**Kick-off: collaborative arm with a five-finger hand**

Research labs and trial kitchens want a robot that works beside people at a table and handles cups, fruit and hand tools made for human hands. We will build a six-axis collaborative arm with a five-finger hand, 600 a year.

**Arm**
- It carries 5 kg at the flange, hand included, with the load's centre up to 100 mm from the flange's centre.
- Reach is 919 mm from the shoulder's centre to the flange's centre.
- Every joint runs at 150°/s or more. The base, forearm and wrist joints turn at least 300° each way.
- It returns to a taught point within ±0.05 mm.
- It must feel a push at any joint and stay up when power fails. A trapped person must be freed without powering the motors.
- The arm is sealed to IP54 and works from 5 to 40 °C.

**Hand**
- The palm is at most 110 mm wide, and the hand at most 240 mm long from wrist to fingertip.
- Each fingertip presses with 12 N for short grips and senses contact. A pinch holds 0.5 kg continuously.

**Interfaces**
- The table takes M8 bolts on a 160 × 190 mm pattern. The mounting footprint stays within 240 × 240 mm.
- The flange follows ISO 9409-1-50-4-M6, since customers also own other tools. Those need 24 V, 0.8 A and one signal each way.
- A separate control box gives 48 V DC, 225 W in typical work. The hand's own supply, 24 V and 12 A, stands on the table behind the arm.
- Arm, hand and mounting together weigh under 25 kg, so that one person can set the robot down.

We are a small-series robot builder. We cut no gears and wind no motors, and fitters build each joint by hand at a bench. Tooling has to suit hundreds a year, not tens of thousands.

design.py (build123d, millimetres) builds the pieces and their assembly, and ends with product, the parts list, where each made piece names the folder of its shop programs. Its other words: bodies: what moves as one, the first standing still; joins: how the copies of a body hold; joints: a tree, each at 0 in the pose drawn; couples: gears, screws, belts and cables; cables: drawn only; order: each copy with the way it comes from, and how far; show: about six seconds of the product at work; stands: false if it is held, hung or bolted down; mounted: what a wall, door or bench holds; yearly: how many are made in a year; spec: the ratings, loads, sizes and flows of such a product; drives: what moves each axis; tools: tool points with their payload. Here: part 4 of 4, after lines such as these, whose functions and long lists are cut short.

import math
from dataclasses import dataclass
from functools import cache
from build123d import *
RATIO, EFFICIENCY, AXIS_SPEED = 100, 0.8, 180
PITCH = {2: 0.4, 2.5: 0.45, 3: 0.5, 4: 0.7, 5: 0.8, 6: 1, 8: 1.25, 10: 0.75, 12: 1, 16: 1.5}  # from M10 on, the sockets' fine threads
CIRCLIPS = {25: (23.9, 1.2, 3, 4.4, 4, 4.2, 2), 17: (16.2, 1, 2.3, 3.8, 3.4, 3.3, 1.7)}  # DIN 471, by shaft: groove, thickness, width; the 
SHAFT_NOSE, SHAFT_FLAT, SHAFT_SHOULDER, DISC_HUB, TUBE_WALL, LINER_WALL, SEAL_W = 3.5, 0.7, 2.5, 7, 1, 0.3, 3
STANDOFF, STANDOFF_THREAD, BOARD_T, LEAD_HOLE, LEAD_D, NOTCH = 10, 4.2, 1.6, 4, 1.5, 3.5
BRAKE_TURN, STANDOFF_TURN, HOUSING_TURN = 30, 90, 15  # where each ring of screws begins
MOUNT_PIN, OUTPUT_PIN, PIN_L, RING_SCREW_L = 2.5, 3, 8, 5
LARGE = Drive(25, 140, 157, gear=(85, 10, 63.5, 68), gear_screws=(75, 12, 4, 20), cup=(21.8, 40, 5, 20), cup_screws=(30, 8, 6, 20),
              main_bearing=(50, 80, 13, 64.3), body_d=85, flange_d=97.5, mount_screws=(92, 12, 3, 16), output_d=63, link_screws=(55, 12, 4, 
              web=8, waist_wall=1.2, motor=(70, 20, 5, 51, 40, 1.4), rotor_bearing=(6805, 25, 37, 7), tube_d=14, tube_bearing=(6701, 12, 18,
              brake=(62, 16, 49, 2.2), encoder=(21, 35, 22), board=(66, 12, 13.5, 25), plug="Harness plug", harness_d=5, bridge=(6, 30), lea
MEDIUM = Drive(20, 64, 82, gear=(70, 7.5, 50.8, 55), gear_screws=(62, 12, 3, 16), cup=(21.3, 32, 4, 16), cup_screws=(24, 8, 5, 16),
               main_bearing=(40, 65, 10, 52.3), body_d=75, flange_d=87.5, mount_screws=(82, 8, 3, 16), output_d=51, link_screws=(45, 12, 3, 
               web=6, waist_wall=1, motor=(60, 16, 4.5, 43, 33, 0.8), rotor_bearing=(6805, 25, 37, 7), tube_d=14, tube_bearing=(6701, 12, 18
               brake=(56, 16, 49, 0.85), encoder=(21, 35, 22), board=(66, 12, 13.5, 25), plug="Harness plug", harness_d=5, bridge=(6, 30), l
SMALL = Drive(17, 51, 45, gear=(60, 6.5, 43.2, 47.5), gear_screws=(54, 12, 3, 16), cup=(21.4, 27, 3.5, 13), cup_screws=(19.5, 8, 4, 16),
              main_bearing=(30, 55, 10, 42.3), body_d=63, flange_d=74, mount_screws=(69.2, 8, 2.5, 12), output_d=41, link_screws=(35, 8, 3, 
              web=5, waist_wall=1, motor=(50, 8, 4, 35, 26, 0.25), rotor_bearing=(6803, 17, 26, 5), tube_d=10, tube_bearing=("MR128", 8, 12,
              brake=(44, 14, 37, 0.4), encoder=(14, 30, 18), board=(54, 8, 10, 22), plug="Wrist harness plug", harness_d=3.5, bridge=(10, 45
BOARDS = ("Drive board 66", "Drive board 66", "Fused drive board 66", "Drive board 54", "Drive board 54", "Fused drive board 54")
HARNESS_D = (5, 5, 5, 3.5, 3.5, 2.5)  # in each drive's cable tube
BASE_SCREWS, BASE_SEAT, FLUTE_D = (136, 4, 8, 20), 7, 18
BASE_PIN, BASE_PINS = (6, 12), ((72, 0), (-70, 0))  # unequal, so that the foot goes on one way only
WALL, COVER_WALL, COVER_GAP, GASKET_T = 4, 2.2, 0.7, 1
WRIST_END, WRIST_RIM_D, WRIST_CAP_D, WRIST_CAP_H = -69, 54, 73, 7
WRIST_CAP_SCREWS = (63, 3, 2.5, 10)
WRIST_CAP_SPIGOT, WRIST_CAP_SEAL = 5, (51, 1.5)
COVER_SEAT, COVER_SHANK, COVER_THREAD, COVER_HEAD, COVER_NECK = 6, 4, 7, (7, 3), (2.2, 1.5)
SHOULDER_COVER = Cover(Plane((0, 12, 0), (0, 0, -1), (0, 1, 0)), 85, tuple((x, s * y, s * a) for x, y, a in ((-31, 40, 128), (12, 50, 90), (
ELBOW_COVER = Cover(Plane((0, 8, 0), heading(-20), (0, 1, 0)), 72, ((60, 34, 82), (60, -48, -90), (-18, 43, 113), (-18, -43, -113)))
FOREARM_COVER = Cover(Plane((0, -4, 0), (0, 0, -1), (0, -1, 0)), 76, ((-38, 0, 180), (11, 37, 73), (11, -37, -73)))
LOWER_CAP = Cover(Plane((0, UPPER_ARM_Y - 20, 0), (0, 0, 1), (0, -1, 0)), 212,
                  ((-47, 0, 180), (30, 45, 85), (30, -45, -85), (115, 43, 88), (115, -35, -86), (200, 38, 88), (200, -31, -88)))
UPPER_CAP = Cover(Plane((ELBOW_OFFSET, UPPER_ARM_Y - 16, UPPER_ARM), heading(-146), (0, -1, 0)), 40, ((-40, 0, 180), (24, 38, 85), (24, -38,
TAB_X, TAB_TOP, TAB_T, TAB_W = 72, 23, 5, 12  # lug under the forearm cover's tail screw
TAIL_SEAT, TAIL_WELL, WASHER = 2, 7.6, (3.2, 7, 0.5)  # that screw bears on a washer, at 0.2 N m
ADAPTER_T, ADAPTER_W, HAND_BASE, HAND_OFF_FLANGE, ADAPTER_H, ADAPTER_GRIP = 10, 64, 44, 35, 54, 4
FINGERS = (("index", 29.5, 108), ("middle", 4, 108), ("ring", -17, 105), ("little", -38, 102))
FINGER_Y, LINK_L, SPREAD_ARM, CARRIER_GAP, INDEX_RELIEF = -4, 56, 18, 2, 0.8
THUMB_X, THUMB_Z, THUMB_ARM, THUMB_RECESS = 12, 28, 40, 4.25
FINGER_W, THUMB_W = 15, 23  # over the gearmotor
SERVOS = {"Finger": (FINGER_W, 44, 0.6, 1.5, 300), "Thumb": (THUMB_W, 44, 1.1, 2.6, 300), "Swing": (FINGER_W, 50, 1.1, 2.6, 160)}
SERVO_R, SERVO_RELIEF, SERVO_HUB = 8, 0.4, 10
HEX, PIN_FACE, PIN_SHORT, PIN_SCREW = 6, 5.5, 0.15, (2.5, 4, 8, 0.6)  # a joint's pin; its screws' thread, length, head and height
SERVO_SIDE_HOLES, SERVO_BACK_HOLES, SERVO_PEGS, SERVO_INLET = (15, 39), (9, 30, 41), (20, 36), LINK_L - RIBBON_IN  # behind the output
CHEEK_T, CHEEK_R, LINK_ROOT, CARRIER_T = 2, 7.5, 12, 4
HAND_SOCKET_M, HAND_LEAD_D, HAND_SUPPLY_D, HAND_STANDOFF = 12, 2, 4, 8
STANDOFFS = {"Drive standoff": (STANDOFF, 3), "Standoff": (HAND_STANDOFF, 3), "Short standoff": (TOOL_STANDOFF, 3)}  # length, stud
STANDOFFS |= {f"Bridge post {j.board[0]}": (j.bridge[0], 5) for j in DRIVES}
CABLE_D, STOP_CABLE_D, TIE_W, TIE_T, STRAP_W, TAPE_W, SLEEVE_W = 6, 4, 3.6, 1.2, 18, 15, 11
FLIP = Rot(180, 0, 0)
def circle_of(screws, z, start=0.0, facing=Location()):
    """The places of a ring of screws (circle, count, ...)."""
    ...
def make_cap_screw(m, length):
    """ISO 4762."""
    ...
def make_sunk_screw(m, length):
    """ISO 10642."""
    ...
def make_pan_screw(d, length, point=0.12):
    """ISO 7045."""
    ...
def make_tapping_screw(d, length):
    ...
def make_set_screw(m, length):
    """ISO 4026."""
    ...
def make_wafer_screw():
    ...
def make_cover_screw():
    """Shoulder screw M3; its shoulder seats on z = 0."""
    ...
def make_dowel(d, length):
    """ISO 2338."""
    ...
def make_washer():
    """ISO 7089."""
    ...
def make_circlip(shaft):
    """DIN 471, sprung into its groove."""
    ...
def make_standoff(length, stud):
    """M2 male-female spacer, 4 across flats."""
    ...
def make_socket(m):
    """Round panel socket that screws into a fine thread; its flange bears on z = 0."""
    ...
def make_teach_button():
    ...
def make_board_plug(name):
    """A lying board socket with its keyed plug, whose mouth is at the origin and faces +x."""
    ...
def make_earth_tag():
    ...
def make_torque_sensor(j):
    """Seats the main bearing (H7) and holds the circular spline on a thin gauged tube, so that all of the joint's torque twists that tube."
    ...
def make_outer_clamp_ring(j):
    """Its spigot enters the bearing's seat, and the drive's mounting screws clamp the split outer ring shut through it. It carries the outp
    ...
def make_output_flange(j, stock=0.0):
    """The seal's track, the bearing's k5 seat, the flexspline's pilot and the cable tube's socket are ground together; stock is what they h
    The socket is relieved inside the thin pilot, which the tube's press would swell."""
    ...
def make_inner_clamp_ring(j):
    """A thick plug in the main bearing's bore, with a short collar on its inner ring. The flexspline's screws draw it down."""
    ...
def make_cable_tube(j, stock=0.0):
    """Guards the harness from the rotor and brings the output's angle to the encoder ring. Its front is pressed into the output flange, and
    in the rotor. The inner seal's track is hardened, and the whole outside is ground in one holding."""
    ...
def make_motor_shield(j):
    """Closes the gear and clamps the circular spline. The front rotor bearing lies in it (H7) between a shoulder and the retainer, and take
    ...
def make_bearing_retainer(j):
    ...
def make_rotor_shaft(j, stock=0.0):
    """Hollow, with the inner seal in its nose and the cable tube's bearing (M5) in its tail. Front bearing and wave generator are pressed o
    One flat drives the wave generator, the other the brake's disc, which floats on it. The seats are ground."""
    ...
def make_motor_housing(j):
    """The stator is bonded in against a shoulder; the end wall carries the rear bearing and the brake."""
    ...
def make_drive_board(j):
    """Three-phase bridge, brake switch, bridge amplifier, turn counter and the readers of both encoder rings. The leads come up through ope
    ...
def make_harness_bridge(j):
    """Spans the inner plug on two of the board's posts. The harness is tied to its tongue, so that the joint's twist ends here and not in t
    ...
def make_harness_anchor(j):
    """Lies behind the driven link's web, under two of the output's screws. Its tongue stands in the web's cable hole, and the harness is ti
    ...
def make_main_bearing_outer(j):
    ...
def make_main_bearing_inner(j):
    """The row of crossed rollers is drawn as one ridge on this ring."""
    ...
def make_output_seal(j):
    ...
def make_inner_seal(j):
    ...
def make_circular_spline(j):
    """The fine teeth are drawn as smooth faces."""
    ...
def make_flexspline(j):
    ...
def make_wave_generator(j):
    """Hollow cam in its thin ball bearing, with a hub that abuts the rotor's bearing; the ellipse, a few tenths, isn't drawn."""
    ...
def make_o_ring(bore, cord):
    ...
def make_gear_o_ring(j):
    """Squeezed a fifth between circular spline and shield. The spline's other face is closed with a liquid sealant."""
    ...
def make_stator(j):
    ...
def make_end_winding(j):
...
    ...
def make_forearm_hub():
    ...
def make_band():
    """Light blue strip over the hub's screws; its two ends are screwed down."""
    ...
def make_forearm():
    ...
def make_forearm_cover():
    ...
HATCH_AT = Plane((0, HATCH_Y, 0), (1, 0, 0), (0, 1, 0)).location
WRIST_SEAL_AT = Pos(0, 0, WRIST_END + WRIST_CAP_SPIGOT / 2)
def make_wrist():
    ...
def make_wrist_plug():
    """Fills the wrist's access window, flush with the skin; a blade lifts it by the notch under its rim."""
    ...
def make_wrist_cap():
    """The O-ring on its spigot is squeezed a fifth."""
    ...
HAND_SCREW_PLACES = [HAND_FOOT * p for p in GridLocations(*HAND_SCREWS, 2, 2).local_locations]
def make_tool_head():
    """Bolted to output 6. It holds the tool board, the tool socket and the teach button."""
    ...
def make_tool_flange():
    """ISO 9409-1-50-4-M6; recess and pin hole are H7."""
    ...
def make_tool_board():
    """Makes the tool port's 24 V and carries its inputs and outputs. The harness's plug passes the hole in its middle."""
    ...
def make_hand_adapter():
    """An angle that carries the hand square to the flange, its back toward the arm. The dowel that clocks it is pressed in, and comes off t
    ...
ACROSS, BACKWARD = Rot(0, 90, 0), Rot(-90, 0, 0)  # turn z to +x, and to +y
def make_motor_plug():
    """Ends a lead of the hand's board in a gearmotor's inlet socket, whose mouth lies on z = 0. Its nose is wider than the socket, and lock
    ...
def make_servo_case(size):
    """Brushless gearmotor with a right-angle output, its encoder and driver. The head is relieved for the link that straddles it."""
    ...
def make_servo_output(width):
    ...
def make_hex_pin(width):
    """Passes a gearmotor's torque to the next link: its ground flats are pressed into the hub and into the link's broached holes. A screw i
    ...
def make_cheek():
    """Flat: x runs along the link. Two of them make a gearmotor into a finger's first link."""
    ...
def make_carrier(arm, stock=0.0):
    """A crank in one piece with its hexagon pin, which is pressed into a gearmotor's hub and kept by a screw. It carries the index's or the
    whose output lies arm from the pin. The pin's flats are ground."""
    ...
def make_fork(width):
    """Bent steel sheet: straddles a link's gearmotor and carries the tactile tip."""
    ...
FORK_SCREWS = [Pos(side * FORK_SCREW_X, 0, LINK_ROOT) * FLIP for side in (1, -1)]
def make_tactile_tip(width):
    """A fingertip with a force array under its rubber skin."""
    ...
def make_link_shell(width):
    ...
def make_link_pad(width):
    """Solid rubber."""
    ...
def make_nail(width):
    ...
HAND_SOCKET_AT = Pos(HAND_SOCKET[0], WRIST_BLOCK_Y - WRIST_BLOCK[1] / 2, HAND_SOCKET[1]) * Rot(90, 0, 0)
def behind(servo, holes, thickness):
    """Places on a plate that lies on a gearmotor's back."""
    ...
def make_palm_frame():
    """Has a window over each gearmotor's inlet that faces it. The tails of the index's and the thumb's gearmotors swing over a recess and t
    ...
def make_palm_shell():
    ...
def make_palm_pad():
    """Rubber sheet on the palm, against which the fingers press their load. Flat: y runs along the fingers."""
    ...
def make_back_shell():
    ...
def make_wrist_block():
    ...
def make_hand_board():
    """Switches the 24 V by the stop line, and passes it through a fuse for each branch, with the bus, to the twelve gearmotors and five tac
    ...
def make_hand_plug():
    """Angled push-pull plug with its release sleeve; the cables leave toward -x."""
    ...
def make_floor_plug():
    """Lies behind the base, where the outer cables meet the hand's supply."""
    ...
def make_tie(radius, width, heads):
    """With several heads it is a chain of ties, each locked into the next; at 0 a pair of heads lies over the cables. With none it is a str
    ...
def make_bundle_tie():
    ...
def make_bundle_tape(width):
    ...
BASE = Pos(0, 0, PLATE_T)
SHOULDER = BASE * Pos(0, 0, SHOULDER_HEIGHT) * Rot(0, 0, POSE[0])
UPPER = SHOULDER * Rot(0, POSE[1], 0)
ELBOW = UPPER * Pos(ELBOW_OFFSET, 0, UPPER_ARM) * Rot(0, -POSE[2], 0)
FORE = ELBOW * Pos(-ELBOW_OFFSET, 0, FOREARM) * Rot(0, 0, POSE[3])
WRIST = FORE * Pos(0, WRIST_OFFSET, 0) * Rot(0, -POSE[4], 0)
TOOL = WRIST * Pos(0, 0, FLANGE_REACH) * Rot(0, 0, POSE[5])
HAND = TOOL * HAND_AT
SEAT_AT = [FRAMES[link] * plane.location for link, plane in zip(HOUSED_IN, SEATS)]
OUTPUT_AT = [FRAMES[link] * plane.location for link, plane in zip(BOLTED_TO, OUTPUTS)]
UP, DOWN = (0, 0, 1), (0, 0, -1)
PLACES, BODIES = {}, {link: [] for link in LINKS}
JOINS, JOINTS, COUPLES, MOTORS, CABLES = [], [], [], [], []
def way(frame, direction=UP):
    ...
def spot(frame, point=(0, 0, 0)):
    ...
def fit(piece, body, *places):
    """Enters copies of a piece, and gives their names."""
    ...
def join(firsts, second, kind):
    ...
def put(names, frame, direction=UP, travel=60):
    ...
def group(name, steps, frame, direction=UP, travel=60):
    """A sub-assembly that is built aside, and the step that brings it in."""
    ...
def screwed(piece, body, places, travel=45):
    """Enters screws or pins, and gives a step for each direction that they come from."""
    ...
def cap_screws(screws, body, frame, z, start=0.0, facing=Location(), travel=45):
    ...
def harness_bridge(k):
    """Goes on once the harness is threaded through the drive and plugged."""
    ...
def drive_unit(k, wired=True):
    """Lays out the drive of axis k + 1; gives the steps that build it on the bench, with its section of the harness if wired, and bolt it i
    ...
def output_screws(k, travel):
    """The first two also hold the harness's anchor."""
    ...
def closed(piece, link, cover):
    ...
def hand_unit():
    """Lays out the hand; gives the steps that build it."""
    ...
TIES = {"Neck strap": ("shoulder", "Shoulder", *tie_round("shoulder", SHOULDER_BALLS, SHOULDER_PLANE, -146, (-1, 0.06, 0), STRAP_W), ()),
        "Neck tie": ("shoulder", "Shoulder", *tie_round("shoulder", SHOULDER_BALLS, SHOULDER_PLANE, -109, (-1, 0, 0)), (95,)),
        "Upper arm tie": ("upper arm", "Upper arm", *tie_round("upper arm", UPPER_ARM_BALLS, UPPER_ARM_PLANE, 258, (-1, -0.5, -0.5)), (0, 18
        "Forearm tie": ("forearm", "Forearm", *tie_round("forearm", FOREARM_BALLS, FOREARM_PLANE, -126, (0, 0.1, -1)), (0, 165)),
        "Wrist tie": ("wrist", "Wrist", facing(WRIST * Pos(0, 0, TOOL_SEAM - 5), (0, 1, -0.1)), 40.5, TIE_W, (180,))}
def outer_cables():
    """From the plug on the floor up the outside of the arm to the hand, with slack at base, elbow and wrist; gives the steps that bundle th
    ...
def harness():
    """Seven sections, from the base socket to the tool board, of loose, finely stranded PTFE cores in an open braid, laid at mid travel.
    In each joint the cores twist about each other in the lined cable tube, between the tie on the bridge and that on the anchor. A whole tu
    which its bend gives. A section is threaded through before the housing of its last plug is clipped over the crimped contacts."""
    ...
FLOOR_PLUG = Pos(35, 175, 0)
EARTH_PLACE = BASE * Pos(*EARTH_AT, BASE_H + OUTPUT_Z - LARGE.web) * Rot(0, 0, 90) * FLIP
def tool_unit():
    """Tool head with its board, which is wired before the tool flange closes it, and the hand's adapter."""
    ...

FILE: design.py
def robot():
    """Lays out the whole robot from the base outward; gives the order of assembly."""
    column = [{"put": fit("Shoulder", "shoulder", SHOULDER)}] + drive_unit(0) + put(fit("Base", "base", BASE), BASE, DOWN) + output_screws(0, 110)
    column += put(fit("Earth tag", "base", EARTH_PLACE), BASE, DOWN, 100) + screwed("Screw M4x6", "base", [EARTH_PLACE * Pos(0, 0, 0.8)], 100) + screwed("Base socket", "base", [BASE * BASE_SOCKET])
    plate, pins = fit("Plate", "base", Location()), fit(f"Dowel {BASE_PIN[0]}x{BASE_PIN[1]}", "base", *[BASE * Pos(*at, -BASE_PIN[1] / 2) for at in BASE_PINS])
    join(pins, plate, "press")
    steps = [{"put": plate}] + put(pins, BASE) + group("column", column, BASE)
    for place in circle_of(BASE_SCREWS, BASE_SEAT, 45):
        steps.append({"put": fit("Screw M8x20", "base", BASE * place), "path": [[0, 0, 80], way(place, (120, 0, 0))]})
    steps += drive_unit(1) + put(fit("Upper arm", "upper arm", UPPER), OUTPUT_AT[1], DOWN) + output_screws(1, 100)
    steps += group("elbow", [{"put": fit("Elbow link", "elbow", ELBOW)}] + drive_unit(2, wired=False), SEAT_AT[2]) + output_screws(2, 100) + harness_bridge(2)
    forearm = [{"put": fit("Forearm", "forearm", FORE)}] + drive_unit(3) + put(fit("Forearm hub", "elbow", OUTPUT_AT[3]), OUTPUT_AT[3], DOWN) + output_screws(3, 45) + drive_unit(4)
    steps += group("forearm", forearm, SEAT_AT[3]) + screwed("Sunk screw M4x12", "elbow", [OUTPUT_AT[3] * p for p in HUB_PLACES])
    steps += [{"put": fit("Band", "elbow", OUTPUT_AT[3]), "in_place": "wound"}] + screwed("Band screw", "elbow", [OUTPUT_AT[3] * p for p in BAND_PLACES])
    steps += put(fit("Wrist", "wrist", WRIST), OUTPUT_AT[4], DOWN) + output_screws(4, 110) + drive_unit(5) + tool_unit()

    steps += closed("Shoulder cover", "shoulder", SHOULDER_COVER) + closed("Lower arm cap", "upper arm", LOWER_CAP) + closed("Upper arm cap", "upper arm", UPPER_CAP)
    steps += closed("Elbow cover", "elbow", ELBOW_COVER) + closed("Forearm cover", "forearm", FOREARM_COVER)
    tail = FORE * FOREARM_COVER.plane.location * Pos(TAB_X, 0, TAB_TOP + TAIL_SEAT)
    steps += screwed("Washer M3", "forearm", [tail]) + screwed("Screw M3x8", "forearm", [tail * Pos(0, 0, WASHER[2])])
    plug = fit("Wrist plug", "wrist", WRIST)
    join(plug, ["Wrist-1"], "glue")  # bedded in silicone, and prised out to change drive 5
    cap = [{"put": fit("Wrist cap", "wrist", WRIST)}] + put(fit("Wrist cap seal", "wrist", WRIST * WRIST_SEAL_AT), WRIST)
    steps += put(plug, WRIST * HATCH_AT) + group("wrist cap", cap, WRIST, DOWN) + cap_screws(WRIST_CAP_SCREWS, "wrist", WRIST, WRIST_END - 4.4, 90, FLIP)

    steps += group("hand", hand_unit(), HAND) + screwed("Screw M4x16", "hand", [HAND * p * Pos(0, 0, ADAPTER_T) for p in HAND_SCREW_PLACES], 80)
    hand_plug = fit("Hand plug", "hand", HAND * HAND_SOCKET_AT)
    join(hand_plug, ["Hand socket-1"], "press")
    steps += put(hand_plug, HAND * HAND_SOCKET_AT) + put(fit("Floor plug", "base", FLOOR_PLUG), BASE)
    for name, (link, casting, at, *_) in TIES.items():
        tie = fit(name, link, at)
        join(tie, [f"{casting}-1"], "tie")
        steps.append({"put": tie, "in_place": "tied"})
    harness()
    return steps + outer_cables()


ORDER = robot()


def copies(piece, shape):
    return [place * shape for place in PLACES[piece]]


if __name__ == "__main__":
    assembly = Compound(children=[
        *copies("Plate", make_plate()),  # Plate
        *copies("Base", make_base()),  # Base
        *copies("Shoulder", make_shoulder()),  # Shoulder
        *copies("Shoulder cover", make_shoulder_cover()),  # Shoulder cover
        *copies("Upper arm", make_upper_arm()),  # Upper arm
        *copies("Lower arm cap", make_upper_arm_cap(LOWER_CAP)),  # Lower arm cap
        *copies("Upper arm cap", make_upper_arm_cap(UPPER_CAP)),  # Upper arm cap
        *copies("Elbow link", make_elbow_link()),  # Elbow link
        *copies("Elbow cover", make_elbow_cover()),  # Elbow cover
        *copies("Forearm hub", make_forearm_hub()),  # Forearm hub
        *copies("Band", make_band()),  # Band
        *copies("Forearm", make_forearm()),  # Forearm
        *copies("Forearm cover", make_forearm_cover()),  # Forearm cover
        *copies("Wrist", make_wrist()),  # Wrist
        *copies("Wrist plug", make_wrist_plug()),  # Wrist plug
        *copies("Wrist cap", make_wrist_cap()),  # Wrist cap
        *copies("Wrist cap seal", make_o_ring(*WRIST_CAP_SEAL)),  # Wrist cap seal
        *copies("Tool head", make_tool_head()),  # Tool head
        *copies("Tool flange", make_tool_flange()),  # Tool flange
        *copies("Tool board", make_tool_board()),  # Tool board
        *copies("Hand adapter", make_hand_adapter()),  # Hand adapter
        *copies("Shoulder cover gasket", make_gasket(make_shoulder_cover(), SHOULDER_COVER)),  # Shoulder cover gasket
        *copies("Lower arm cap gasket", make_gasket(make_upper_arm_cap(LOWER_CAP), LOWER_CAP)),  # Lower arm cap gasket
        *copies("Upper arm cap gasket", make_gasket(make_upper_arm_cap(UPPER_CAP), UPPER_CAP)),  # Upper arm cap gasket
        *copies("Elbow cover gasket", make_gasket(make_elbow_cover(), ELBOW_COVER)),  # Elbow cover gasket
        *copies("Forearm cover gasket", make_gasket(make_forearm_cover(), FOREARM_COVER)),  # Forearm cover gasket
        *copies("Torque sensor 25", make_torque_sensor(LARGE)),  # Torque sensor 25
        *copies("Outer clamp ring 25", make_outer_clamp_ring(LARGE)),  # Outer clamp ring 25
        *copies("Output flange 25", make_output_flange(LARGE)),  # Output flange 25
        *copies("Inner clamp ring 25", make_inner_clamp_ring(LARGE)),  # Inner clamp ring 25
        *copies("Cable tube 25", make_cable_tube(LARGE)),  # Cable tube 25
        *copies("Motor shield 25", make_motor_shield(LARGE)),  # Motor shield 25
        *copies("Rotor shaft 25", make_rotor_shaft(LARGE)),  # Rotor shaft 25
        *copies("Motor housing 25", make_motor_housing(LARGE)),  # Motor housing 25
        *copies("Main bearing outer 25", make_main_bearing_outer(LARGE)),  # Main bearing outer 25
        *copies("Main bearing inner 25", make_main_bearing_inner(LARGE)),  # Main bearing inner 25
        *copies("Output seal 25", make_output_seal(LARGE)),  # Output seal 25
        *copies("Circular spline 25", make_circular_spline(LARGE)),  # Circular spline 25
        *copies("Flexspline 25", make_flexspline(LARGE)),  # Flexspline 25
        *copies("Wave generator 25", make_wave_generator(LARGE)),  # Wave generator 25
        *copies("O-ring 25", make_gear_o_ring(LARGE)),  # O-ring 25
        *copies("Stator 25", make_stator(LARGE)),  # Stator 25
        *copies("End winding 25", make_end_winding(LARGE)),  # End winding 25
        *copies("Magnet rotor 25", make_magnet_rotor(LARGE)),  # Magnet rotor 25
        *copies("Gauge strip 25", make_gauge_strip(LARGE)),  # Gauge strip 25
        *copies("Cable liner 25", make_cable_liner(LARGE)),  # Cable liner 25
        *copies("Torque sensor 20", make_torque_sensor(MEDIUM)),  # Torque sensor 20
        *copies("Outer clamp ring 20", make_outer_clamp_ring(MEDIUM)),  # Outer clamp ring 20
        *copies("Output flange 20", make_output_flange(MEDIUM)),  # Output flange 20
        *copies("Inner clamp ring 20", make_inner_clamp_ring(MEDIUM)),  # Inner clamp ring 20
        *copies("Cable tube 20", make_cable_tube(MEDIUM)),  # Cable tube 20
        *copies("Motor shield 20", make_motor_shield(MEDIUM)),  # Motor shield 20
        *copies("Rotor shaft 20", make_rotor_shaft(MEDIUM)),  # Rotor shaft 20
        *copies("Motor housing 20", make_motor_housing(MEDIUM)),  # Motor housing 20
        *copies("Main bearing outer 20", make_main_bearing_outer(MEDIUM)),  # Main bearing outer 20
        *copies("Main bearing inner 20", make_main_bearing_inner(MEDIUM)),  # Main bearing inner 20
        *copies("Output seal 20", make_output_seal(MEDIUM)),  # Output seal 20
        *copies("Circular spline 20", make_circular_spline(MEDIUM)),  # Circular spline 20
        *copies("Flexspline 20", make_flexspline(MEDIUM)),  # Flexspline 20
        *copies("Wave generator 20", make_wave_generator(MEDIUM)),  # Wave generator 20
        *copies("O-ring 20", make_gear_o_ring(MEDIUM)),  # O-ring 20
        *copies("Stator 20", make_stator(MEDIUM)),  # Stator 20
        *copies("End winding 20", make_end_winding(MEDIUM)),  # End winding 20
        *copies("Magnet rotor 20", make_magnet_rotor(MEDIUM)),  # Magnet rotor 20
        *copies("Gauge strip 20", make_gauge_strip(MEDIUM)),  # Gauge strip 20
        *copies("Cable liner 20", make_cable_liner(MEDIUM)),  # Cable liner 20
        *copies("Torque sensor 17", make_torque_sensor(SMALL)),  # Torque sensor 17
        *copies("Outer clamp ring 17", make_outer_clamp_ring(SMALL)),  # Outer clamp ring 17
        *copies("Output flange 17", make_output_flange(SMALL)),  # Output flange 17
        *copies("Inner clamp ring 17", make_inner_clamp_ring(SMALL)),  # Inner clamp ring 17
        *copies("Cable tube 17", make_cable_tube(SMALL)),  # Cable tube 17
        *copies("Motor shield 17", make_motor_shield(SMALL)),  # Motor shield 17
        *copies("Rotor shaft 17", make_rotor_shaft(SMALL)),  # Rotor shaft 17
        *copies("Motor housing 17", make_motor_housing(SMALL)),  # Motor housing 17
        *copies("Main bearing outer 17", make_main_bearing_outer(SMALL)),  # Main bearing outer 17
        *copies("Main bearing inner 17", make_main_bearing_inner(SMALL)),  # Main bearing inner 17
        *copies("Output seal 17", make_output_seal(SMALL)),  # Output seal 17
        *copies("Circular spline 17", make_circular_spline(SMALL)),  # Circular spline 17
        *copies("Flexspline 17", make_flexspline(SMALL)),  # Flexspline 17
        *copies("Wave generator 17", make_wave_generator(SMALL)),  # Wave generator 17
        *copies("O-ring 17", make_gear_o_ring(SMALL)),  # O-ring 17
        *copies("Stator 17", make_stator(SMALL)),  # Stator 17
        *copies("End winding 17", make_end_winding(SMALL)),  # End winding 17
        *copies("Magnet rotor 17", make_magnet_rotor(SMALL)),  # Magnet rotor 17
        *copies("Gauge strip 17", make_gauge_strip(SMALL)),  # Gauge strip 17
        *copies("Cable liner 17", make_cable_liner(SMALL)),  # Cable liner 17
        *copies("Bearing 6805 outer", make_ball_bearing_outer(LARGE.rotor_bearing)),  # Bearing 6805 outer
        *copies("Bearing 6805 inner", make_ball_bearing_inner(LARGE.rotor_bearing)),  # Bearing 6805 inner
        *copies("Wave spring 6805", make_wave_spring(LARGE)),  # Wave spring 6805
        *copies("Bearing retainer 6805", make_bearing_retainer(LARGE)),  # Bearing retainer 6805
        *copies("Circlip 25", make_circlip(25)),  # Circlip 25
        *copies("Inner seal 14", make_inner_seal(LARGE)),  # Inner seal 14
        *copies("Brake body 62", make_brake_body(LARGE)),  # Brake body 62
        *copies("Brake disc 62", make_brake_disc(LARGE)),  # Brake disc 62
        *copies("Brake body 56", make_brake_body(MEDIUM)),  # Brake body 56
        *copies("Brake disc 56", make_brake_disc(MEDIUM)),  # Brake disc 56
        *copies("Motor encoder ring 35", make_motor_encoder_ring(LARGE)),  # Motor encoder ring 35
        *copies("Output encoder ring 22", make_output_encoder_ring(LARGE)),  # Output encoder ring 22
        *copies("Bearing 6701 outer", make_ball_bearing_outer(LARGE.tube_bearing)),  # Bearing 6701 outer
        *copies("Bearing 6701 inner", make_ball_bearing_inner(LARGE.tube_bearing)),  # Bearing 6701 inner
        *copies("Drive board 66", make_drive_board(LARGE)),  # Drive board 66
        *copies("Fused drive board 66", make_drive_board(MEDIUM)),  # Fused drive board 66
        *copies("Bridge post 66", make_standoff(*STANDOFFS["Bridge post 66"])),  # Bridge post 66
        *copies("Harness bridge 66", make_harness_bridge(LARGE)),  # Harness bridge 66
        *copies("Bearing 6803 outer", make_ball_bearing_outer(SMALL.rotor_bearing)),  # Bearing 6803 outer
        *copies("Bearing 6803 inner", make_ball_bearing_inner(SMALL.rotor_bearing)),  # Bearing 6803 inner
        *copies("Wave spring 6803", make_wave_spring(SMALL)),  # Wave spring 6803
        *copies("Bearing retainer 6803", make_bearing_retainer(SMALL)),  # Bearing retainer 6803
        *copies("Circlip 17", make_circlip(17)),  # Circlip 17
        *copies("Inner seal 10", make_inner_seal(SMALL)),  # Inner seal 10
        *copies("Brake body 44", make_brake_body(SMALL)),  # Brake body 44
        *copies("Brake disc 44", make_brake_disc(SMALL)),  # Brake disc 44
        *copies("Motor encoder ring 30", make_motor_encoder_ring(SMALL)),  # Motor encoder ring 30
        *copies("Output encoder ring 18", make_output_encoder_ring(SMALL)),  # Output encoder ring 18
        *copies("Bearing MR128 outer", make_ball_bearing_outer(SMALL.tube_bearing)),  # Bearing MR128 outer
        *copies("Bearing MR128 inner", make_ball_bearing_inner(SMALL.tube_bearing)),  # Bearing MR128 inner
        *copies("Drive board 54", make_drive_board(SMALL)),  # Drive board 54
        *copies("Fused drive board 54", make_drive_board(SMALL)),  # Fused drive board 54
        *copies("Bridge post 54", make_standoff(*STANDOFFS["Bridge post 54"])),  # Bridge post 54
        *copies("Harness bridge 54", make_harness_bridge(SMALL)),  # Harness bridge 54
        *copies("Harness anchor 25", make_harness_anchor(LARGE)),  # Harness anchor 25
        *copies("Harness anchor 20", make_harness_anchor(MEDIUM)),  # Harness anchor 20
        *copies("Harness anchor 17", make_harness_anchor(SMALL)),  # Harness anchor 17
        *copies("Harness tie 5", make_harness_tie(HARNESS_D[0])),  # Harness tie 5
        *copies("Harness tie 3.5", make_harness_tie(HARNESS_D[3])),  # Harness tie 3.5
        *copies("Harness tie 2.5", make_harness_tie(HARNESS_D[5])),  # Harness tie 2.5
        *copies("Wrist block", make_wrist_block()),  # Wrist block
        *copies("Palm frame", make_palm_frame()),  # Palm frame
        *copies("Palm shell", make_palm_shell()),  # Palm shell
        *copies("Palm pad", make_palm_pad()),  # Palm pad
        *copies("Back shell", make_back_shell()),  # Back shell
        *copies("Hand board", make_hand_board()),  # Hand board
        *copies("Index carrier", make_carrier(SPREAD_ARM)),  # Index carrier
        *copies("Thumb carrier", make_carrier(THUMB_ARM)),  # Thumb carrier
        *copies("Finger gearmotor", make_servo_case("Finger")),  # Finger gearmotor
        *copies("Finger gearmotor output", make_servo_output(FINGER_W)),  # Finger gearmotor output
        *copies("Finger pin", make_hex_pin(FINGER_W)),  # Finger pin
        *copies("Finger cheek", make_cheek()),  # Finger cheek
        *copies("Finger pad", make_link_pad(FINGER_W)),  # Finger pad
        *copies("Finger back", make_link_shell(FINGER_W)),  # Finger back
        *copies("Finger fork", make_fork(FINGER_W)),  # Finger fork
        *copies("Finger tactile tip", make_tactile_tip(FINGER_W)),  # Finger tactile tip
        *copies("Finger nail", make_nail(FINGER_W)),  # Finger nail
        *copies("Thumb gearmotor", make_servo_case("Thumb")),  # Thumb gearmotor
        *copies("Thumb gearmotor output", make_servo_output(THUMB_W)),  # Thumb gearmotor output
        *copies("Thumb pin", make_hex_pin(THUMB_W)),  # Thumb pin
        *copies("Thumb cheek", make_cheek()),  # Thumb cheek
        *copies("Thumb pad", make_link_pad(THUMB_W)),  # Thumb pad
        *copies("Thumb back", make_link_shell(THUMB_W)),  # Thumb back
        *copies("Thumb fork", make_fork(THUMB_W)),  # Thumb fork
        *copies("Thumb tactile tip", make_tactile_tip(THUMB_W)),  # Thumb tactile tip
        *copies("Thumb nail", make_nail(THUMB_W)),  # Thumb nail
        *copies("Swing gearmotor", make_servo_case("Swing")),  # Swing gearmotor
        *copies("Swing gearmotor output", make_servo_output(FINGER_W)),  # Swing gearmotor output
        *copies("Base socket", make_socket(16)),  # Base socket
        *copies("Small socket", make_socket(10)),  # Small socket
        *copies("Hand socket", make_socket(HAND_SOCKET_M)),  # Hand socket
        *copies("Harness plug", make_board_plug("Harness plug")),  # Harness plug
        *copies("Lead plug", make_board_plug("Lead plug")),  # Lead plug
        *copies("Wrist harness plug", make_board_plug("Wrist harness plug")),  # Wrist harness plug
        *copies("Brake plug", make_board_plug("Brake plug")),  # Brake plug
        *copies("Gauge plug", make_board_plug("Gauge plug")),  # Gauge plug
        *copies("Finger plug", make_board_plug("Finger plug")),  # Finger plug
        *copies("Teach button", make_teach_button()),  # Teach button
        *copies("Earth tag", make_earth_tag()),  # Earth tag
        *copies("Hand plug", make_hand_plug()),  # Hand plug
        *copies("Motor plug", make_motor_plug()),  # Motor plug
        *copies("Floor plug", make_floor_plug()),  # Floor plug
        *copies("Drive standoff", make_standoff(*STANDOFFS["Drive standoff"])),  # Drive standoff
        *copies("Standoff", make_standoff(*STANDOFFS["Standoff"])),  # Standoff
        *copies("Short standoff", make_standoff(*STANDOFFS["Short standoff"])),  # Short standoff
        *copies("Neck strap", make_tie(*TIES["Neck strap"][3:])),  # Neck strap
        *copies("Neck tie", make_tie(*TIES["Neck tie"][3:])),  # Neck tie
        *copies("Upper arm tie", make_tie(*TIES["Upper arm tie"][3:])),  # Upper arm tie
        *copies("Forearm tie", make_tie(*TIES["Forearm tie"][3:])),  # Forearm tie
        *copies("Wrist tie", make_tie(*TIES["Wrist tie"][3:])),  # Wrist tie
        *copies("Bundle tie", make_bundle_tie()),  # Bundle tie
        *copies("Bundle tape", make_bundle_tape(TAPE_W)),  # Bundle tape
        *copies("Marker sleeve", make_bundle_tape(SLEEVE_W)),  # Marker sleeve
        *copies("Tapping screw", make_tapping_screw(2.2, 13)),  # Tapping screw
        *copies("Band screw", make_pan_screw(2, 6)),  # Band screw
        *copies("Pan screw M2x6", make_pan_screw(2, 6)),  # Pan screw M2x6
        *copies("Set screw M2x5", make_set_screw(2, 5)),  # Set screw M2x5
        *copies("Pin screw", make_wafer_screw()),  # Pin screw
        *copies("Cover screw", make_cover_screw()),  # Cover screw
        *copies("Washer M3", make_washer()),  # Washer M3
        *copies("Dowel 2.5x8", make_dowel(2.5, 8)),  # Dowel 2.5x8
        *copies("Dowel 3x8", make_dowel(3, 8)),  # Dowel 3x8
        *copies("Dowel 6x12", make_dowel(6, 12)),  # Dowel 6x12
        *copies("Screw M2x4", make_cap_screw(2, 4)),  # Screw M2x4
        *copies("Screw M2x5", make_cap_screw(2, 5)),  # Screw M2x5
        *copies("Screw M2.5x6", make_cap_screw(2.5, 6)),  # Screw M2.5x6
        *copies("Screw M2.5x8", make_cap_screw(2.5, 8)),  # Screw M2.5x8
        *copies("Screw M2.5x10", make_cap_screw(2.5, 10)),  # Screw M2.5x10
        *copies("Screw M2.5x12", make_cap_screw(2.5, 12)),  # Screw M2.5x12
        *copies("Screw M2.5x16", make_cap_screw(2.5, 16)),  # Screw M2.5x16
        *copies("Screw M3x8", make_cap_screw(3, 8)),  # Screw M3x8
        *copies("Screw M3x10", make_cap_screw(3, 10)),  # Screw M3x10
        *copies("Screw M3x12", make_cap_screw(3, 12)),  # Screw M3x12
        *copies("Screw M3x16", make_cap_screw(3, 16)),  # Screw M3x16
        *copies("Screw M4x6", make_cap_screw(4, 6)),  # Screw M4x6
        *copies("Screw M4x16", make_cap_screw(4, 16)),  # Screw M4x16
        *copies("Screw M4x20", make_cap_screw(4, 20)),  # Screw M4x20
        *copies("Screw M5x16", make_cap_screw(5, 16)),  # Screw M5x16
        *copies("Screw M6x10", make_cap_screw(6, 10)),  # Screw M6x10
        *copies("Screw M6x20", make_cap_screw(6, 20)),  # Screw M6x20
        *copies("Screw M8x20", make_cap_screw(8, 20)),  # Screw M8x20
        *copies("Sunk screw M2x6", make_sunk_screw(2, 6)),  # Sunk screw M2x6
        *copies("Sunk screw M2x8", make_sunk_screw(2, 8)),  # Sunk screw M2x8
        *copies("Sunk screw M2x10", make_sunk_screw(2, 10)),  # Sunk screw M2x10
        *copies("Sunk screw M4x12", make_sunk_screw(4, 12)),  # Sunk screw M4x12
    ])


# ================================================================ product
def made(name, material, finish, folder=None, **more):
    return {name: {"folder": (folder or name).lower().replace(" ", "_"), "material": material, "finish": finish, **more}}


def bought(name, sold_as, material, finish, grams, **more):
    return {name: {"bought": sold_as, "material": material, "finish": finish, "grams": grams, **more}}


def threads(m, places, length, male=False):
    """Threads that run down from each place."""
    return [{"male": male, "d": m, "pitch": PITCH[m], "from": spot(p), "to": spot(p, (0, 0, -length))} for p in places]


def drive_pieces(j, gear_grams, motor_grams, bearing_grams, brake_grams):
    n, (bore, outside, width, _), (number, journal, race, _) = j.size, j.main_bearing, j.rotor_bearing
    gear = f"strain wave reducer, high-torque cup component set {n} with hollow wave generator, {RATIO} to 1"
    motor = f"frameless torque motor {j.motor[0]} x {j.motor[1]}, bore {j.motor[4]}, 48 V, {j.motor[5]} N m"
    main = f"crossed roller bearing {bore} x {outside} x {width}, split outer ring"
    guide = "shielded ball bearing {}-ZZ, {} x {} x {}".format(*j.tube_bearing)
    brake = f"spring-applied hollow brake {j.brake[3]} N m, 48 V, {j.brake[0]} x {j.brake[1]}"
    groove, clip, *_ = CIRCLIPS[journal]
    strong, steel = ("aluminium 7075-T6", "aluminium"), ("alloy steel 42CrMo4", "blackened steel")
    pieces = made(f"Torque sensor {n}", *strong) | made(f"Inner clamp ring {n}", *steel) | made(f"Outer clamp ring {n}", *(strong if j is SMALL else steel))
    pieces |= made(f"Output flange {n}", "steel C45", "blackened steel") | made(f"Bearing retainer {number}", "stainless steel 304", "stainless steel")
    for name in ("Motor shield", "Motor housing"):
        pieces |= made(f"{name} {n}", WROUGHT, "aluminium")
    pieces |= made(f"Rotor shaft {n}", "steel C45", "steel") | made(f"Cable tube {n}", "steel C45", "steel")
    for name in (f"Harness anchor {n}", f"Harness bridge {j.board[0]}"):
        pieces |= made(name, "stainless steel 304", "stainless steel")
    for name, material, finish, share in (("Circular spline", "ductile iron", "grey steel", 0.5), ("Flexspline", "alloy steel", "bright steel", 0.2), ("Wave generator", "bearing steel", "bright steel", 0.3)):
        pieces |= bought(f"{name} {n}", gear, material, finish, share * gear_grams)
    for name, material, finish, share in (("Stator", "laminated silicon steel", "steel", 0.42), ("End winding", "copper, potted", "copper", 0.14), ("Magnet rotor", "steel ring with neodymium magnets", "nickel", 0.3)):
        pieces |= bought(f"{name} {n}", motor, material, finish, share * motor_grams)
    for ring, share in (("outer", 0.58), ("inner", 0.42)):
        pieces |= bought(f"Main bearing {ring} {n}", main, "bearing steel", "ground steel", share * bearing_grams) | {f"Bearing {number} {ring}": {"bought": f"BEARING {number}"}}
        pieces |= bought(f"Bearing {j.tube_bearing[0]} {ring}", guide, "bearing steel", "ground steel", share * (1 if j is SMALL else 3))
    return (pieces | {f"O-ring {n}": {"bought": f"ORING {j.gear[3] - 3:g}x1"}}
            | bought(f"Output seal {n}", f"rotary lip seal {j.output_d} x {j.output_d + 8} x {SEAL_W}", "rubber NBR", "black rubber", 3)
            | bought(f"Inner seal {j.tube_d}", f"rotary lip seal {j.tube_d} x {j.inner_seal_d} x {SEAL_W}", "rubber NBR", "black rubber", 0.5 if j is SMALL else 1)
            | bought(f"Circlip {journal}", f"shaft circlip DIN 471 {journal} x {clip}, groove {groove} x {clip + 0.1:g}", "spring steel", "blackened steel", 0.833 if j is SMALL else 1.838, flexible=True)
            | bought(f"Gauge strip {n}", f"foil strain gauge half bridge 350 ohm with thermistor, for a tube of {j.gear[3] + 2 * j.waist_wall:g}", "polyimide", "#c98a2b plastic", 0.3)
            | bought(f"Cable liner {n}", f"flared PTFE sleeving {j.tube_bore} x {LINER_WALL}, a cable bush", "PTFE", "white plastic", 1.2 if j is SMALL else 2.4)
            | bought(f"Wave spring {number}", f"wave spring washer for bearing {number}, {race - 0.6:g} x {race - 4.4:g}, 40 N", "spring steel", "blackened steel", 0.4 if j is SMALL else 0.6)
            | bought(f"Brake body {j.brake[0]}", brake, "steel", "blackened steel", brake_grams, threads=threads(2, circle_of(j.brake_screws, j.brake[1], STANDOFF_TURN), 4))
            | bought(f"Brake disc {j.brake[0]}", brake, "steel with friction lining", "grey steel", 10 if j is SMALL else 18)
            | bought(f"Motor encoder ring {j.encoder[1]}", f"magnetic encoder ring {j.encoder[1]}, axial, nonius of 32 and 31 pole pairs, bore {j.encoder[0]}", "steel", "blackened steel",
                     23 if j is SMALL else 27, threads=threads(2, [ring_screws(j)[0] * Pos(0, 0, 1)], RING_SCREW_L + 1))
            | bought(f"Output encoder ring {j.encoder[2]}", f"magnetic encoder ring {j.encoder[2]}, axial, absolute, nonius of 16 and 15 pole pairs, bore {j.journal}", "steel", "blackened steel",
                     6 if j is SMALL else 9, threads=threads(2, ring_screws(j)[1:], RING_SCREW_L)))

def servo_pieces(size, grams):
    width, length, _, peak, _ = SERVOS[size]
    motor = f"geared micro servo actuator 24 V, {peak} N m, right-angle hollow output, {width} x {2 * SERVO_R} x {length + SERVO_R}, with encoder, bus driver and two latching sockets"
    holes = threads(2, [Pos(width / 2, 0, -z) * ACROSS for z in SERVO_SIDE_HOLES], width)
    holes += threads(2, [p for turn in (0, 180) for p in behind(Rot(0, 0, turn), SERVO_BACK_HOLES, 0)], 5)
    return bought(f"{size} gearmotor", motor, "aluminium", "#222226 paint", grams, threads=holes) | bought(f"{size} gearmotor output", motor, "steel", "steel", 6)


def digit_pieces(size, width, grams, metal):
    return (servo_pieces(size, grams)
            | bought(f"{size} tactile tip", f"tactile fingertip sensor, three-axis array, {width + 2 * CHEEK_T} wide", "aluminium core in a polyurethane skin", BLACK, grams / 4,
                     threads=threads(2, [p * Pos(0, 0, -CHEEK_T) for p in FORK_SCREWS], 5))
            | made(f"{size} pin", "stainless steel 303", "stainless steel") | made(f"{size} cheek", "aluminium 7075-T6", metal, "cheek") | made(f"{size} fork", "structural steel S355", "#1c1c20 paint")
            | made(f"{size} pad", "rubber NBR", "black rubber") | made(f"{size} back", "PC-ABS", PALE, f"{size} shell") | made(f"{size} nail", "PC-ABS", PALE))


WROUGHT, SHEET = "aluminium 6061-T6", "aluminium 5052-H32"
WHITE, PALE, BLACK, DARK_METAL = "#ecebf0", "#dcdce2 plastic", "#1c1c20 plastic", "black anodised aluminium"
STANDARDS = {"Screw": "ISO4762", "Sunk screw": "ISO10642", "Pan screw": "ISO7045", "Set screw": "ISO4026", "Dowel": "ISO2338", "Washer": "ISO7089"}
PIECES = {}
for names, material, finish in ((("Base", "Shoulder", "Upper arm", "Elbow link", "Forearm", "Wrist"), "aluminium A356", f"{WHITE} paint"),
                                (("Shoulder cover", "Lower arm cap", "Upper arm cap", "Elbow cover", "Forearm cover", "Wrist plug"), "PC-ABS", f"{WHITE} plastic"),
                                (("Plate", "Forearm hub", "Wrist cap", "Tool head", "Tool flange", "Hand adapter"), WROUGHT, "aluminium"),
                                (("Palm frame", "Wrist block"), WROUGHT, DARK_METAL), (("Index carrier", "Thumb carrier"), "alloy steel 42CrMo4", "blackened steel"),
                                (("Palm shell", "Back shell"), "PC-ABS", BLACK),
                                ((*BOARDS, "Tool board", "Hand board"), "FR4", "green")):
    for name in names:
        PIECES |= made(name, material, finish)
PIECES |= made("Band", SHEET, "#9db9d8 paint", flexible=True)
PIECES |= drive_pieces(LARGE, 420, 385, 270, 230) | drive_pieces(MEDIUM, 280, 230, 160, 170) | drive_pieces(SMALL, 150, 105, 120, 100)
PIECES |= digit_pieces("Finger", FINGER_W, 42, DARK_METAL) | digit_pieces("Thumb", THUMB_W, 66, "aluminium") | servo_pieces("Swing", 50) | made("Palm pad", "rubber NBR", "black rubber")
PIECES |= bought("Base socket", "hybrid panel socket M16, 48 V 15 A, earth and 4 signal poles 3 A", "brass, nickel plated", "nickel", 22, threads=threads(16, [Location()], 7, True))
PIECES |= bought("Small socket", "circular panel socket M8, 6 pins, 30 V 3 A, M10 x 0.75 mount", "brass, nickel plated", "nickel", 7, threads=threads(10, [Location()], 7, True))
PIECES |= bought("Teach button", "sealed push button 24 V, M10 x 0.75 mount", "stainless steel", "stainless steel", 6, threads=threads(10, [Location()], 7, True))
PIECES |= bought("Hand socket", "push-pull panel socket, 7 pins, 30 V 7 A, M12 x 1 mount", "brass, nickel plated", "nickel", 12, threads=threads(HAND_SOCKET_M, [Location()], 7, True))
PIECES |= bought("Harness plug", "keyed board socket with latched plug, 2 poles 15 A of 2 mm pins and 4 signal poles 3 A", "PA66", "yellow plastic", 3)
PIECES |= bought("Wrist harness plug", "keyed board socket with latched plug, 2 x 3 poles, 3 mm pitch, 8.5 A", "PA66", BLACK, 2)
PIECES |= bought("Lead plug", "keyed board socket with plug, 3 poles 15 A of 2 mm pins", "PA66", "yellow plastic", 2.5)
PIECES |= bought("Brake plug", "keyed board socket with latched plug, 2 poles, 2 mm pitch, 2 A", "PA66", "white plastic", 0.3)
PIECES |= bought("Gauge plug", "locking board socket for flat cable, 6 poles, 1 mm pitch", "PA66", "white plastic", 0.2)
PIECES |= bought("Finger plug", "keyed board socket with latched plug, 4 poles, 2 mm pitch, 3 A", "PA66", "white plastic", 0.6)
PIECES |= bought("Pin screw", "wafer head screw M2.5 x 4, head 8 x 0.6", "steel", "blackened steel", 0.35, threads=threads(PIN_SCREW[0], [Location()], PIN_SCREW[1], True))
PIECES |= bought("Cover screw", "shoulder screw 4 x 6, M3, 12.9, with a nylon locking patch", "alloy steel 12.9", "blackened steel", 1.7,
                 threads=threads(3, [Pos(0, 0, -COVER_NECK[1])], COVER_THREAD - COVER_NECK[1], True))
PIECES |= bought("Earth tag", "toothed ring terminal M4", "copper, tinned", "tin", 0.5)
PIECES |= bought("Motor plug", "keyed friction-lock cable plug for the servo actuator's socket, 6 poles, 1 mm pitch, 1.5 A a pole", "PA66", "white plastic", 0.1)
PIECES |= bought("Hand plug", "angled push-pull cable plug, 7 pins, 30 V 7 A", "PA66", BLACK, 18) | bought("Floor plug", "cable plug for the hand's supply of 24 V 12 A, its bus and its stop line", "PA66", BLACK, 15)
for name, (length, stud) in STANDOFFS.items():
    PIECES |= bought(name, f"male-female hexagon standoff M2 x {length} + {stud}, brass", "brass", "brass", length / 10,
                     threads=threads(2, [Location()], stud, True) + threads(2, [Pos(0, 0, length)], STANDOFF_THREAD))
for size in HARNESS_D:
    PIECES |= bought(f"Harness tie {size}", "cable tie 2.5 x 100, nylon", "nylon", BLACK, 0.15)
PIECES |= {"Tapping screw": {"bought": "TAPPING 2.2x13"}, "Band screw": {"bought": "ISO7045 M2x6"}, "Wrist cap seal": {"bought": f"ORING {WRIST_CAP_SEAL[0]}x{WRIST_CAP_SEAL[1]}"}}
for name in TIES:
    PIECES |= bought(name, "hook and loop cable strap 18 wide", "nylon", BLACK, 7) if name == "Neck strap" else bought(name, "cable tie 3.6 x 370, nylon", "nylon", "#2456b0 plastic", 1.6)
PIECES |= bought("Bundle tie", "cable tie 3.6 x 100, nylon", "nylon", "#2456b0 plastic", 0.4) | bought("Bundle tape", "cloth cable tape 15 wide", "fabric", BLACK, 0.4)
PIECES |= bought("Marker sleeve", "wrap-round cable marker tape 11 wide", "PVC", "light grey plastic", 0.3)
for name in PLACES:
    kind, _, size = name.rpartition(" ")
    if size == "gasket":
        PIECES |= bought(name, f"self-adhesive closed-cell foam strip {GASKET_T} thick, cut to length and punched for the screws", "EPDM foam", "light grey rubber", 0.3)
    if kind in STANDARDS:
        PIECES[name] = {"bought": f"{STANDARDS[kind]} {size}"}


def grip(knuckle, middle, thumb):
    moves = {f"{name} {joint}": angle for name, _, _ in FINGERS for joint, angle in (("knuckle", knuckle), ("middle", middle))}
    return moves | {"thumb knuckle": thumb, "thumb middle": thumb}


def reach(*angles):
    return {f"axis {k + 1}": angle for k, angle in enumerate(angles)}


product = {
    "name": "Six-axis collaborative arm with a five-finger hand",
    "yearly": 600,
    "pieces": PIECES,
    "bodies": BODIES,
    "joins": JOINS,
    "joints": JOINTS,
    "couples": COUPLES,
    "drives": MOTORS,
    "tools": [{"on": "Tool flange-1", "at": spot(TOOL), "payload_kg": 5}],  # the hand and its adapter count toward these 5 kg
    # From the control box, where the braking resistor is, seven harness sections (grey) chain these through the base socket and each cable tube from board to board:
    #   48 V drive rail, 5 A typical, 15 A peak (8 A beyond the elbow), and its return: the motor bridges and the tool board. A time-lag fuse stands before each step down:
    #     15 A in the box, for cores of 1.5 mm2 and plugs of 15 A; 6.3 A on the board of axis 3, for 0.5 mm2 and 8.5 A; 1.5 A on that of axis 6, for 0.25 mm2 and 3 A.
    #   48 V brake line, 1 A: the six brake coils and nothing else, so that a moving arm can't hold them open.
    #   48 V logic line, 0.3 A, which the stop button leaves on and the box holds up for a second when the mains go: 12 V for the gate drivers and 3.3 V on each drive board.
    #     These two have cores of 0.14 mm2 as far as axis 6, and each a fuse of 1.5 A in the box.
    #   The bus, with 120 ohm across each end: in the box and on the tool board.
    # Each drive board feeds its motor by the orange lead (15 A peak phase current on axes 1 and 2) and switches its brake's return by the blue lead. It reads the torque sensor
    #   and its two thermistors by the flat amber lead, and both encoder rings by differential Hall heads on its underside, which reject an even field.
    #   The output ring is mapped against the motor's ring when a board is fitted.
    #   Whole turns are counted into a ferroelectric memory: a joint moves only while its logic is live.
    # The stop button is on the control box's handheld unit. On two channels it opens the drive rail, the brake line, the hand's 24 V and the hand's stop line; the brakes close
    #   by their springs. To free a person, a held key restores the brake line alone, and the chosen joint is let go with all bridges dead.
    # The outer cables have slack for the hand's work, not for whole turns of axes 1, 4, 5 and 6: with the hand fitted, the controller narrows these ranges.
    # 24 V rail of the hand: its own supply, 12 A, by the thick black outer cable and two pins a pole; its bus by the green cable; its stop line by the thin black one, without which
    #   the hand board's switch opens. All twelve gearmotors at their peak draw 8.8 A, through a fuse of 10 A. Each red lead has its own fuse: 3 A for the thumb, 2 A for a finger,
    #   1 A for spread and swing. The ribbons, two cores a pole, chain supply and bus on to the gearmotor in each link and to each tactile tip.
    "cables": CABLES,
    "order": ORDER,
    "show": [{"move": reach(24, 6, -34, 8, -32, 14) | grip(0, -15, 0), "seconds": 1.4},
             {"move": grip(48, 28, 32) | {"thumb swing": 18}, "seconds": 0.7},
             {"move": reach(75, -8, -12, 26, -50, 6), "seconds": 1.5},
             {"move": reach(85, -4, -18, 70, -40, 50), "seconds": 1},
             {"move": grip(0, 0, 0) | {"thumb swing": -40, "index spread": -8}, "seconds": 0.6},
             {"move": reach(0, 0, 0, 0, 0, 0) | {"thumb swing": 0, "index spread": 0}, "seconds": 1.5}],
    "stands": False,
    "mounted": ["Plate-1"],
    "spec": {"grams": 20000, "volts": 48, "watts": 225, "mates": [["Tool flange-1", "PCD 50"]]},
}
